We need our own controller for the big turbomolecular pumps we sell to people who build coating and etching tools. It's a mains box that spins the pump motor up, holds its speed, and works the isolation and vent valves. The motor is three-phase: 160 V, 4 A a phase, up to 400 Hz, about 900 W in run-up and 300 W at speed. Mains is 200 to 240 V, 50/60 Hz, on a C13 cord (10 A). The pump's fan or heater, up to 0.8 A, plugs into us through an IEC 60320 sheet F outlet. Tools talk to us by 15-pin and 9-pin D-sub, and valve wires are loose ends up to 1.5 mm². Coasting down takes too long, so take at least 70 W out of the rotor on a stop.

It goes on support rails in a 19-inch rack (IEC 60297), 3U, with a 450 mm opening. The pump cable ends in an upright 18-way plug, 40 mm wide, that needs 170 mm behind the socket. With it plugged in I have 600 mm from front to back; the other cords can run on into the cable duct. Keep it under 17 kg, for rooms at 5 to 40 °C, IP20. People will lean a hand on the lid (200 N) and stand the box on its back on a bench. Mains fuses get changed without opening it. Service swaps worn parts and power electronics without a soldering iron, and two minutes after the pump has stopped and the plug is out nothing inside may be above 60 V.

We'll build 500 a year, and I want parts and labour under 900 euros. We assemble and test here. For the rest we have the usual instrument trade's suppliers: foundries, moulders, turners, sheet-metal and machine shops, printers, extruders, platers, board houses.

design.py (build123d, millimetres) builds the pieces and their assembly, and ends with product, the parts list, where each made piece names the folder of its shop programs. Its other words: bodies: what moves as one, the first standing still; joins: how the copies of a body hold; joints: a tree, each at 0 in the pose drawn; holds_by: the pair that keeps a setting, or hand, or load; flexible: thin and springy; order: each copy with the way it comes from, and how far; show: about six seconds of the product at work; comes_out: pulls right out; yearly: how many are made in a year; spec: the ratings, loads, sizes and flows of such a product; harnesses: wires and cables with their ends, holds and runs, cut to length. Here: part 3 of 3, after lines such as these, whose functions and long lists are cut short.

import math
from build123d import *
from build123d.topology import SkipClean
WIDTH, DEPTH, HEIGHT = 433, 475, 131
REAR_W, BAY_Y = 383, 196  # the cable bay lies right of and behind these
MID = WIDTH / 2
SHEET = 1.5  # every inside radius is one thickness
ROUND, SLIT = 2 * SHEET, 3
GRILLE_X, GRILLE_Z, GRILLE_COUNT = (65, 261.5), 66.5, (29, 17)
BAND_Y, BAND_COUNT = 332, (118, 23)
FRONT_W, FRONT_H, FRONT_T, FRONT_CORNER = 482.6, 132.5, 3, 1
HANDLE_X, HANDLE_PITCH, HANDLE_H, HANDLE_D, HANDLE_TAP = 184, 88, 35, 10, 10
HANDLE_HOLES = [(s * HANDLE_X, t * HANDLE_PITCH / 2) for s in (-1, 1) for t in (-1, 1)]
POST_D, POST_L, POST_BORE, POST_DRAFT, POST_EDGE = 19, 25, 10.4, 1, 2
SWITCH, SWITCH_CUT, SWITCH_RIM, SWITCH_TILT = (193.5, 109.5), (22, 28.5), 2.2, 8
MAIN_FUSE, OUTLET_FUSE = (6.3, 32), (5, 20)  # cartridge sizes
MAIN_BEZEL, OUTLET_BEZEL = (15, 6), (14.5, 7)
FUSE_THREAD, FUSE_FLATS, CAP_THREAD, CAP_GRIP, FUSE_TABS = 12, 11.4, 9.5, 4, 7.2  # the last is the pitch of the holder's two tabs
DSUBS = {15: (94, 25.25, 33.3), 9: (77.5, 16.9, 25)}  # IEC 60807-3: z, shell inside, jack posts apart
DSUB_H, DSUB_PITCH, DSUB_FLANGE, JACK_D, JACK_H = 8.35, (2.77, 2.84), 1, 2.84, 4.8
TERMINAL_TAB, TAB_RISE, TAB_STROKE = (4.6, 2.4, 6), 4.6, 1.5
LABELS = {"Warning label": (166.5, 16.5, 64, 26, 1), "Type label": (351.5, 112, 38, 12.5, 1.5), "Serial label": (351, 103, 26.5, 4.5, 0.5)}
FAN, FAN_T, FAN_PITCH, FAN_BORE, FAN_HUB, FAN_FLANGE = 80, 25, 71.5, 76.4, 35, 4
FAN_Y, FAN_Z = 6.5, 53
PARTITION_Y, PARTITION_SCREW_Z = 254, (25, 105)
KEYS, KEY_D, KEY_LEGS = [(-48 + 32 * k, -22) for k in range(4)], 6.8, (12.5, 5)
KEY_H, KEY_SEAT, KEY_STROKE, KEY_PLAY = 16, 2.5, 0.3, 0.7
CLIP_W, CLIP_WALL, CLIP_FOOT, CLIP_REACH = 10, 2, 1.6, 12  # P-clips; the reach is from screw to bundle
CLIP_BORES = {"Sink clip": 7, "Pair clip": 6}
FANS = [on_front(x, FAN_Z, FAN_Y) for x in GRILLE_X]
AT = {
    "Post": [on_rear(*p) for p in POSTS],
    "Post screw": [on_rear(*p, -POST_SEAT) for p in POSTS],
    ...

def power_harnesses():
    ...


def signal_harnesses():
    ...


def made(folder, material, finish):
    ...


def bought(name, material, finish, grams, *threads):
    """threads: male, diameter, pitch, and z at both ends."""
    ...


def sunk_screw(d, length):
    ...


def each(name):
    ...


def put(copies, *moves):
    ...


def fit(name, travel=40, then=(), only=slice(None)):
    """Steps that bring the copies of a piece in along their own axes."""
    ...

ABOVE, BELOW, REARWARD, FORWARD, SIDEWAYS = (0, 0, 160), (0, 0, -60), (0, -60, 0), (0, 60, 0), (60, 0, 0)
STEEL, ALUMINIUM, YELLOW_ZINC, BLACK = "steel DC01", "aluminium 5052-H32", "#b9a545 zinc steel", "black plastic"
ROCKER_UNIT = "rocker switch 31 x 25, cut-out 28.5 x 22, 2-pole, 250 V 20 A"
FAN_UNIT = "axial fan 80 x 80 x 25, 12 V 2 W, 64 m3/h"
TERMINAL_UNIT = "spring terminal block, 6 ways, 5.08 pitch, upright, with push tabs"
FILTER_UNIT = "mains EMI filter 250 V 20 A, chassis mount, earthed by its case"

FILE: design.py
RESISTOR_UNIT = "aluminium-clad wirewound brake resistor, 680 ohm 200 W"  # 170 W if its transistor fails short; the processor brakes with 80 W
KEY_UNIT = "tactile switch 12 x 12 x 16, through-hole, 5 N"
LCD_UNIT = "character LCD module 16 x 2, 80 x 36, 5 V, with pin header"
FUSES = [(kind, k + 1, place) for kind in ("Main", "Outlet") for k, place in enumerate(AT[f"{kind} fuse holder"])]
EARTH_STACK = ("Earth washer", "Earth terminal", "Earth nut")
PLUGS = {"Remote": 15, "Serial": 9}
CLINCHED = {"Post nut": "Chassis", "Front nut": "Chassis", "Inlet nut": "Chassis", "Floor stud": "Chassis", "Floor standoff": "Chassis",
            "Socket nut": "Bay wall", "Cover nut": "Cover", "Partition nut": "Partition", "Beam nut": "Cover beam",
            "Front standoff": "Front plate", "Front stud": "Front plate", "Tray stud": "Chassis", "Tray standoff": "Tray",
            "Brake standoff": "Chassis", "Clip stud": "Chassis", "Resistor stud": "Brake plate", "Cut-out nut": "Brake plate"}

def fuse_pieces(kind, bezel, fuse, rating):
    unit = f"panel fuse holder for {fuse[0]} x {fuse[1]} fuses, 250 V, two 4.8 mm tabs at its end"
    return {f"{kind} fuse holder": bought(unit, "pa66", BLACK, 9, (True, FUSE_THREAD, 1, 0, -9), (False, CAP_THREAD, 1.5, bezel[1] - 1.5, 0)),
            f"{kind} fuse cap": bought(unit, "pa66", BLACK, 2, (True, CAP_THREAD, 1.5, bezel[1], 0)),
            f"{kind} fuse": bought(f"cartridge fuse {fuse[0]} x {fuse[1]}, {rating} 250 V", "ceramic", "white", 2)}


def plug_pieces(kind):
    unit = f"D-sub plug, {PLUGS[kind]} pins, upright board mount"
    jacks = [{"male": False, "d": JACK_D, "pitch": 0.635, "from": [x, 0, 0], "to": [x, 0, -7]} for x in (-DSUBS[PLUGS[kind]][2] / 2, DSUBS[PLUGS[kind]][2] / 2)]
    return {f"{kind} shell": bought(unit, "steel", "nickel", 6) | {"threads": jacks},
            f"{kind} insert": bought(unit, "pbt", BLACK, 3), f"{kind} pins": bought(unit, "brass", "gold", 0.07 * PLUGS[kind])}


def fan_steps(k):
    one, four = slice(k - 1, k), slice(4 * k - 4, 4 * k)
    return [{"group": f"fan {k}", "steps": [
        {"put": [f"Fan bracket-{k}"]}, *fit("Lead grommet", only=one), *fit("Bracket pillar", only=one), *fit("Pillar screw", only=one),
        put([f"Fan frame-{k}", f"Fan rotor-{k}"], REARWARD), *fit("Fan screw", only=four), *fit("Fan nut", only=four)]},
        put([f"@fan {k}"], ABOVE)]


product = {
    "name": "Turbomolecular pump controller",
    "yearly": 500,
    "pieces": {
        "Chassis": made("chassis", STEEL, YELLOW_ZINC),
        "Bay wall": made("bay_wall", STEEL, YELLOW_ZINC),
        "Cover": made("cover", "steel HC260LA", YELLOW_ZINC),  # yields at 260 MPa or more, for a leaning hand
        "Cover rib": made("cover_rib", STEEL, YELLOW_ZINC),
        "Cover beam": made("cover_beam", STEEL, YELLOW_ZINC),
        "Partition": made("partition", STEEL, YELLOW_ZINC),
        "Fan bracket": made("fan_bracket", STEEL, YELLOW_ZINC),
        "Ledge": made("ledge", STEEL, YELLOW_ZINC),
        "Front plate": made("front_plate", ALUMINIUM, "anodised aluminium"),
        "Tray": made("tray", ALUMINIUM, "aluminium"),
        "Brake plate": made("brake_plate", ALUMINIUM, "aluminium"),
        "Heat sink": made("heat_sink", "aluminium 6063-T6", "aluminium"),
        "Post": made("post", "ABS", BLACK),
        "Thermal pad": made("thermal_pad", "silicone", "grey rubber"),
        "Overlay": made("overlay", "PET", "clear"),
        **{name: made(name.lower().replace(" ", "_"), "PET", "white plastic") for name in LABELS},
        **{f"{name} board": made(f"{name.lower()}_board", "FR4", "green") for name in ("Power", "Control", "Interface", "Key")},
        "Mains inlet": bought("IEC appliance inlet C14, 250 V 10 A, screw flange", "pa6", BLACK, 14),
        "Mains outlet": bought("IEC appliance outlet sheet F, 250 V, snap-in, 1.5 mm panel", "pa6", BLACK, 14),
        "Mains switch": bought(ROCKER_UNIT, "pa66", BLACK, 11),
        "Rocker": bought(ROCKER_UNIT, "pa66", BLACK, 3),
        **fuse_pieces("Main", MAIN_BEZEL, MAIN_FUSE, "T20A"),
        **fuse_pieces("Outlet", OUTLET_BEZEL, OUTLET_FUSE, "T1A"),
        "Holder nut": bought("panel nut M12 x 1, 14 across flats", "brass", "nickel", 1.5, (False, FUSE_THREAD, 1, 0, 3)),
        **plug_pieces("Remote"),
        **plug_pieces("Serial"),
        "Jack post": bought("hexagon jack post 4-40 UNC", "brass", "nickel", 1, (True, JACK_D, 0.635, 0, -6), (False, JACK_D, 0.635, JACK_H, 1)),
        "Terminal block": bought(TERMINAL_UNIT, "pa66", "#4fa873 plastic", 8),
        "Terminal tab": bought(TERMINAL_UNIT, "pa66", "#e07a28 plastic", 0.1),
        "Pump socket": bought("rectangular panel connector, 18 solder-cup contacts, 500 V 8 A, screw lock, polarised by guide pin and bush", "pbt", "grey plastic", 45),
        "Fan frame": bought(FAN_UNIT, "pbt, glass-filled", BLACK, 44),
        "Fan rotor": bought(FAN_UNIT, "pbt, glass-filled", BLACK, 30),
        "Transistor": bought("IGBT transistor with fast diode AOK20B60D1, 600 V 20 A, short-circuit proof for 10 us, TO-247", "epoxy", BLACK, 6),
        "Bridge rectifier": bought("bridge rectifier 1000 V 25 A, 6.3 mm tabs", "epoxy", BLACK, 20),
        "Thermostat": bought("bimetal disc thermostat, 80 C, opens when hot, fixed flange", "phenolic", BLACK, 6),
        "Thermal cut-out": bought("bimetal disc thermal cut-out, 140 C, 250 V 16 A, opens when hot, reset by hand, fixed flange", "ceramic", "white", 8),
        # The brass tabs of these four units are drawn as one with their core or frame
        "Mains filter": bought(FILTER_UNIT, "steel", "tin", 90),
        "Mains filter terminals": bought(FILTER_UNIT, "epoxy", BLACK, 90),
        "Brake resistor": bought(RESISTOR_UNIT, "aluminium", "aluminium", 135),
        "Brake resistor terminals": bought(RESISTOR_UNIT, "ceramic", "white", 380),
        "Transformer": bought("safety transformer EI 60, 230 V to 15 V, 20 VA, with thermal fuse", "steel", "grey paint", 600),
        "Choke": bought("DC link choke EI 96, 6 mH, 8 A, linear to 15 A, gapped core", "steel", "grey paint", 2700),
        "Handle": bought("bow handle, 10 round, 88 centres, 35 high, tapped M4", "aluminium", "anodised aluminium", 29) | {"threads": [
            {"male": False, "d": 4, "pitch": 0.7, "from": [0, y, 0], "to": [0, y, HANDLE_TAP]} for _, y in HANDLE_HOLES[:2]]},
        "Light pipe": bought("light pipe 3 x 4, countersunk head", "polycarbonate", "clear", 0.07),
        "Display": bought(LCD_UNIT, "glass-filled epoxy board", "black", 18),
        "Screen": bought(LCD_UNIT, "glass", "blue, lit", 15),
        "Key switch": bought(KEY_UNIT, "pa6", BLACK, 1),
        "Key": bought(KEY_UNIT, "pom", "grey plastic", 0.6),
        "Grommet": bought("rubber grommet for a 32 mm hole, 32 x 25, 1.5 mm panel", "rubber", "black rubber", 3.6) | {"flexible": True},  # soft rubber, folded to pass its hole
        "Signal grommet": bought("rubber grommet for a 20 mm hole, 20 x 15, 1.5 mm panel", "rubber", "black rubber", 1.9) | {"flexible": True},
        "Lead grommet": bought("rubber grommet for a 14 mm hole, 14 x 10, 1.5 mm panel", "rubber", "black rubber", 1) | {"flexible": True},
        "Slot edging": bought("rubber grommet strip for a 1.5 mm panel, cut to 167", "rubber", "black rubber", 1.7) | {"flexible": True},
        "Window edging": bought("rubber grommet strip for a 1.5 mm panel, cut to 271", "rubber", "black rubber", 2.8) | {"flexible": True},
        "Wire saddle": bought("push-in cable-tie saddle, arrowhead for a 4.8 mm hole, for ties to 3.6 mm", "pa66", "white plastic", 0.4),
        "Tie base": bought("self-adhesive cable-tie base 19 x 19, for ties to 3.6 mm", "pa66", "white plastic", 0.7),
        "Ribbon clamp": bought("self-adhesive latching flat cable clamp, for ribbon to 20 ways", "pa66", "grey plastic", 1.8),
        **{name: bought(f"P-clip {bore} mm, band {CLIP_W} wide, silicone-lined steel, M4", "steel", "zinc steel", 3.5) for name, bore in CLIP_BORES.items()},
        "Bracket pillar": bought("brass pillar M4 x 30, tapped through, 7 across flats", "brass", "nickel", 8, (False, 4, 0.7, 0, 15), (False, 4, 0.7, 30, 15)),
        "Earth terminal": bought("crimp ring terminal M4, 1.5 to 2.5 mm2", "copper, tinned", "tin", 1),
        **dict.fromkeys(("Resistor nut", "Clip nut"), bought("all-metal lock nut DIN 980 V, M4", "steel", "zinc steel", 0.9, (False, 4, 0.7, 0, 4.2))),
        "Earth washer": bought("toothed lock washer DIN 6798 A, M4", "spring steel", "zinc steel", 0.2),
        "Transistor washer": bought("spring lock washer M3, DIN 127 B, 3.1 x 6.2 x 0.8", "spring steel", "zinc steel", 0.12),
        "Interface standoff": bought("brass pillar M3 x 12, tapped through, 5.5 across flats", "brass", "brass", 2, (False, 3, 0.5, 0, 6), (False, 3, 0.5, 12, 6)),
        "Display spacer": bought("round spacer M2 x 3, bore 2.2, outside 4, nylon", "pa6", "white plastic", 0.03),
        **dict.fromkeys(("Cover screw", "Partition screw", "Beam screw", "Terminal screw"), sunk_screw(3, 6)),
        **dict.fromkeys(("Grille screw", "Front screw"), sunk_screw(4, 8)),
        "Inlet screw": sunk_screw(3, 10),
        "Sink screw": sunk_screw(4, 12),
        **{name: {"bought": standard} for standard, names in {
            "CLINCH M3": ["Cover nut", "Partition nut", "Beam nut", "Inlet nut", "Socket nut", "Cut-out nut"], "CLINCH M4": ["Post nut", "Front nut"],
            "STUD M4x10": ["Floor stud", "Front stud", "Clip stud"], "STUD M4x12": ["Tray stud", "Resistor stud"],
            "STANDOFF M3x10": ["Floor standoff"], "STANDOFF M3x12": ["Tray standoff"], "STANDOFF M3x14": ["Front standoff"], "STANDOFF M3x20": ["Brake standoff"],
            "ISO10511 M4": ["Floor nut", "Earth nut", "Fan nut"], "ISO4032 M2": ["Display nut"], "ISO7045 M2x10": ["Display screw"],
            "ISO7045 M3x6": ["Board screw", "Power board screw", "Interface screw", "Key board screw", "Thermostat screw"],
            "ISO7045 M3x8": ["Socket screw", "Brake plate screw", "Cut-out screw"], "ISO7045 M3x12": ["Transistor screw"],
            "ISO7045 M4x10": ["Pillar screw", "Handle screw", "Clip screw"], "ISO7045 M4x16": ["Bridge screw"], "ISO7045 M4x20": ["Post screw"], "ISO7045 M4x35": ["Fan screw"],
        }.items() for name in names},
    },
    "bodies": {
        "case": ["Chassis-1"],
        "rocker": ["Rocker-1"],
        **{f"rotor {k}": [f"Fan rotor-{k}"] for k in (1, 2)},
        **{f"{kind} cap {k}": [f"{kind} fuse cap-{k}", f"{kind} fuse-{k}"] for kind, k, _ in FUSES},
        **{f"tab {k}": [copy] for k, copy in enumerate(each("Terminal tab"), 1)},
        **{f"key {k + 1}": [f"Key-{k + 1}"] for k in range(len(KEYS))},
    },
    "joins": [
        ["Bay wall-1", "Chassis-1", "weld"], ["Cover rib-1", "Cover-1", "weld"], *[[copy, "Chassis-1", "weld"] for copy in each("Ledge")],  # spot welds
        *[[copy, f"{sheet}-1", "press"] for name, sheet in CLINCHED.items() for copy in each(name)],
        ["Mains outlet-1", "Chassis-1", "snap"], ["Mains switch-1", "Chassis-1", "snap"],
        *[[f"{kind} fuse-{k}", f"{kind} fuse cap-{k}", "press"] for kind, k, _ in FUSES],  # a spring cup in the cap grips the fuse
        *[[copy, "Power board-1", "solder"] for copy in each("Transistor")],
        *[[copy, "Interface board-1", "solder"] for copy in each("Terminal block") + ["Remote pins-1", "Serial pins-1"]],
        *[[copy, "Key board-1", "solder"] for copy in each("Key switch") + ["Display-1"]],
        *[[f"{name}-1", "Chassis-1", "glue"] for name in LABELS], ["Overlay-1", "Front plate-1", "glue"],  # self-adhesive
        *[[copy, f"Fan bracket-{k}", "snap"] for copy, k in zip(each("Wire saddle"), (2, 2, 1, 2))],
        *[[copy, "Chassis-1", "glue"] for copy in each("Tie base") + each("Ribbon clamp")[:2]], *[[copy, "Partition-1", "glue"] for copy in each("Ribbon clamp")[2:]],
    ],
    "joints": [
        {"name": "mains", "type": "hinge", "on": "case", "moves": "rocker", "at": [SWITCH[0], -SWITCH_RIM / 2, SWITCH[1]], "axis": [-1, 0, 0],
         "range": [0, 2 * SWITCH_TILT], "holds_by": ["Rocker-1", "Mains switch-1"]},  # by the switch's own over-centre spring
        *[{"name": f"fan {k}", "type": "hinge", "on": "case", "moves": f"rotor {k}", "at": list(p.position), "axis": [0, 1, 0]} for k, p in enumerate(FANS, 1)],
        *[{"name": f"{kind} fuse {k}", "type": "screw", "on": "case", "moves": f"{kind} cap {k}", "at": list(p.position), "axis": [0, -1, 0],
           "pitch": 1.5, "range": [0, 1440], "comes_out": True} for kind, k, p in FUSES],
        # Tabs and keys are returned by the springs inside their units
        *[{"name": f"tab {k}", "type": "slide", "on": "case", "moves": f"tab {k}", "at": list(p.position), "axis": [0, 1, 0], "range": [0, TAB_STROKE]}
          for k, p in enumerate(AT["Terminal tab"], 1)],
        *[{"name": f"key {k}", "type": "slide", "on": "case", "moves": f"key {k}", "at": list(p.position), "axis": [0, -1, 0], "range": [0, KEY_STROKE]}
          for k, p in enumerate(AT["Key switch"], 1)],
    ],
    "harnesses": power_harnesses() + signal_harnesses(),
    "order": [
        {"put": ["Chassis-1"]}, put(["Bay wall-1", *each("Ledge")], ABOVE),
        put(each("Floor stud") + each("Clip stud") + each("Tray stud") + each("Floor standoff") + each("Brake standoff"), BELOW),
        *[step for name in ("Front nut", "Post nut", "Inlet nut", "Socket nut") for step in fit(name, 10, [ABOVE])],
        *fit("Main fuse holder", 60), *fit("Outlet fuse holder", 60), *[put([nut], FORWARD, ABOVE) for nut in each("Holder nut")],
        put(["Mains inlet-1", "Mains outlet-1"], REARWARD), *fit("Inlet screw"), put(["Mains switch-1", "Rocker-1"], REARWARD),
        *fit("Post"), *fit("Post screw"),
        put(["Pump socket-1"], (0, -260, 0)), *fit("Socket screw", 260),
        *[put(each(name)[:3], (0, 0, 20), (0, 20, 0), ABOVE) for name in EARTH_STACK],
        {"group": "interface", "steps": [
            {"put": ["Interface board-1"]},
            *[put([f"{kind} {part}-1" for part in ("shell", "insert", "pins")], REARWARD) for kind in PLUGS],
            *[put([f"Terminal block-{k + 1}", *each("Terminal tab")[6 * k:6 * k + 6]], REARWARD) for k in (0, 1)],
            *fit("Interface standoff"), *fit("Interface screw")]},
        put(["@interface"], (0, 25, 0), ABOVE), *fit("Jack post"), *fit("Terminal screw"),
        *fan_steps(1), *fan_steps(2),
        {"group": "sink", "steps": [
            {"put": ["Heat sink-1"]}, put(["Thermal pad-1", "Bridge rectifier-1", "Thermostat-1"], SIDEWAYS),
            *fit("Transistor"), *fit("Transistor washer"), *fit("Transistor screw"), *fit("Bridge screw"), *fit("Thermostat screw")]},
        {"group": "power stage", "steps": [  # board and sink are both screwed to the tray before the leads are soldered through it
            {"put": ["Tray-1"]}, put(each("Tray standoff"), BELOW), put(["Power board-1"], ABOVE), *fit("Power board screw"), put(["@sink"], ABOVE), *fit("Sink screw"),
            *fit("Sink clip", only=slice(2, 3)), *fit("Clip screw", only=slice(2, 3))]},
        put(["@power stage"], ABOVE),
        {"group": "brake", "steps": [
            {"put": ["Brake plate-1"]}, put(each("Resistor stud") + each("Cut-out nut"), BELOW), put(["Brake resistor-1", "Brake resistor terminals-1"], ABOVE),
            *fit("Resistor nut"), put(["Thermal cut-out-1"], ABOVE), *fit("Cut-out screw")]},
        put(["@brake"], ABOVE), put(each("Brake plate screw"), ABOVE),
        put(["Control board-1", "Transformer-1", "Choke-1"], ABOVE), put(each("Board screw"), ABOVE),
        put(["Mains filter-1", "Mains filter terminals-1"], (0, 0, 70), (-20, 0, 0), ABOVE),
        {"group": "partition", "steps": [{"put": ["Partition-1"]}, *fit("Partition nut", 10, [FORWARD]), *fit("Grommet"), *fit("Signal grommet"),
                                         *fit("Slot edging"), *fit("Window edging"), *fit("Ribbon clamp", only=slice(2, 6))]},
        put(["@partition"], ABOVE), *fit("Partition screw"), *fit("Grille screw"), put(each("Floor nut"), ABOVE), *fit("Wire saddle", 10, [ABOVE]),
        *fit("Tie base", 20, [ABOVE]), *fit("Ribbon clamp", 20, [ABOVE], slice(2)),
        put(each("Pair clip"), ABOVE), put(each("Clip nut"), ABOVE), *[put([f"{name}-{k}"], ABOVE) for k in (1, 2) for name in ("Sink clip", "Clip screw")],
        {"group": "keys", "steps": [
            {"put": ["Key board-1"]}, *[put([f"Key switch-{k + 1}", f"Key-{k + 1}"], FORWARD) for k in range(len(KEYS))],
            *fit("Display spacer"), put(["Display-1", "Screen-1"], FORWARD), *fit("Display screw"), *fit("Display nut")]},
        {"group": "front", "steps": [
            {"put": ["Front plate-1"]}, put(each("Front standoff") + each("Front stud") + each("Light pipe"), FORWARD), put(["Overlay-1"], FORWARD),
            *fit("Handle"), *fit("Handle screw"),
            *[put(each(name)[-1:], REARWARD) for name in EARTH_STACK], put(["@keys"], REARWARD), *fit("Key board screw")]},
        put(["@front"], FORWARD), *fit("Front screw"), *[put(each(name)[3:4], ABOVE) for name in EARTH_STACK],
        *[step for kind, k, _ in FUSES for step in (
            {"group": f"{kind} fuse {k}", "steps": [{"put": [f"{kind} fuse cap-{k}"]}, put([f"{kind} fuse-{k}"], FORWARD)]}, put([f"@{kind} fuse {k}"], REARWARD))],
        {"group": "beam", "steps": [{"put": ["Cover beam-1"]}, *fit("Beam nut", 10, [FORWARD])]}, put(["@beam"], ABOVE), *fit("Beam screw"),
        {"group": "cover", "steps": [{"put": ["Cover-1"]}, put(["Cover rib-1"], BELOW), *fit("Cover nut", 10, [BELOW])]},
        put(["@cover"], ABOVE), *fit("Cover screw"),
        put([f"{name}-1" for name in LABELS], REARWARD),
    ],
    "show": [
        {"move": {"tab 11": TAB_STROKE}, "seconds": 0.5}, {"move": {"tab 11": 0}, "seconds": 0.4},
        {"move": {"mains": 2 * SWITCH_TILT}, "seconds": 0.8}, {"light": True, "seconds": 0.7},
        {"move": {"key 1": KEY_STROKE}, "seconds": 0.3}, {"move": {"key 1": 0}, "seconds": 0.3},
        {"move": {"fan 1": 2160, "fan 2": 2160}, "seconds": 3, "steady": True},
    ],
    "spec": {
        "size": [FRONT_W, POST_L + DEPTH + FRONT_T + HANDLE_H, FRONT_H], "grams": 15000, "volts": 230, "watts": 1000, "ip": 20, "range_c": [5, 40],
        "loads": [{"on": "Cover-1", "newtons": 200, "way": [0, 0, -1], "at": [REAR_W / 2, PARTITION_Y / 2, HEIGHT]},  # a leaning hand
                  {"on": "Post-1", "newtons": 300, "way": [0, 1, 0]}],  # set down on one post
        "flows": [{"of": "air", "in": [MID, BAND_Y, HEIGHT - 2 * ROUND], "out": [x + FAN / 4, (SHEET + FAN_Y) / 2, FAN_Z + FAN / 4]} for x in GRILLE_X],
        "mates": [["Front plate-1", "rack 19"], ["Mains inlet-1", "IEC 60320 C14"], ["Mains outlet-1", "IEC 60320 F"],
                  ["Remote shell-1", "D-sub 15"], ["Serial shell-1", "D-sub 9"]],
    },
}
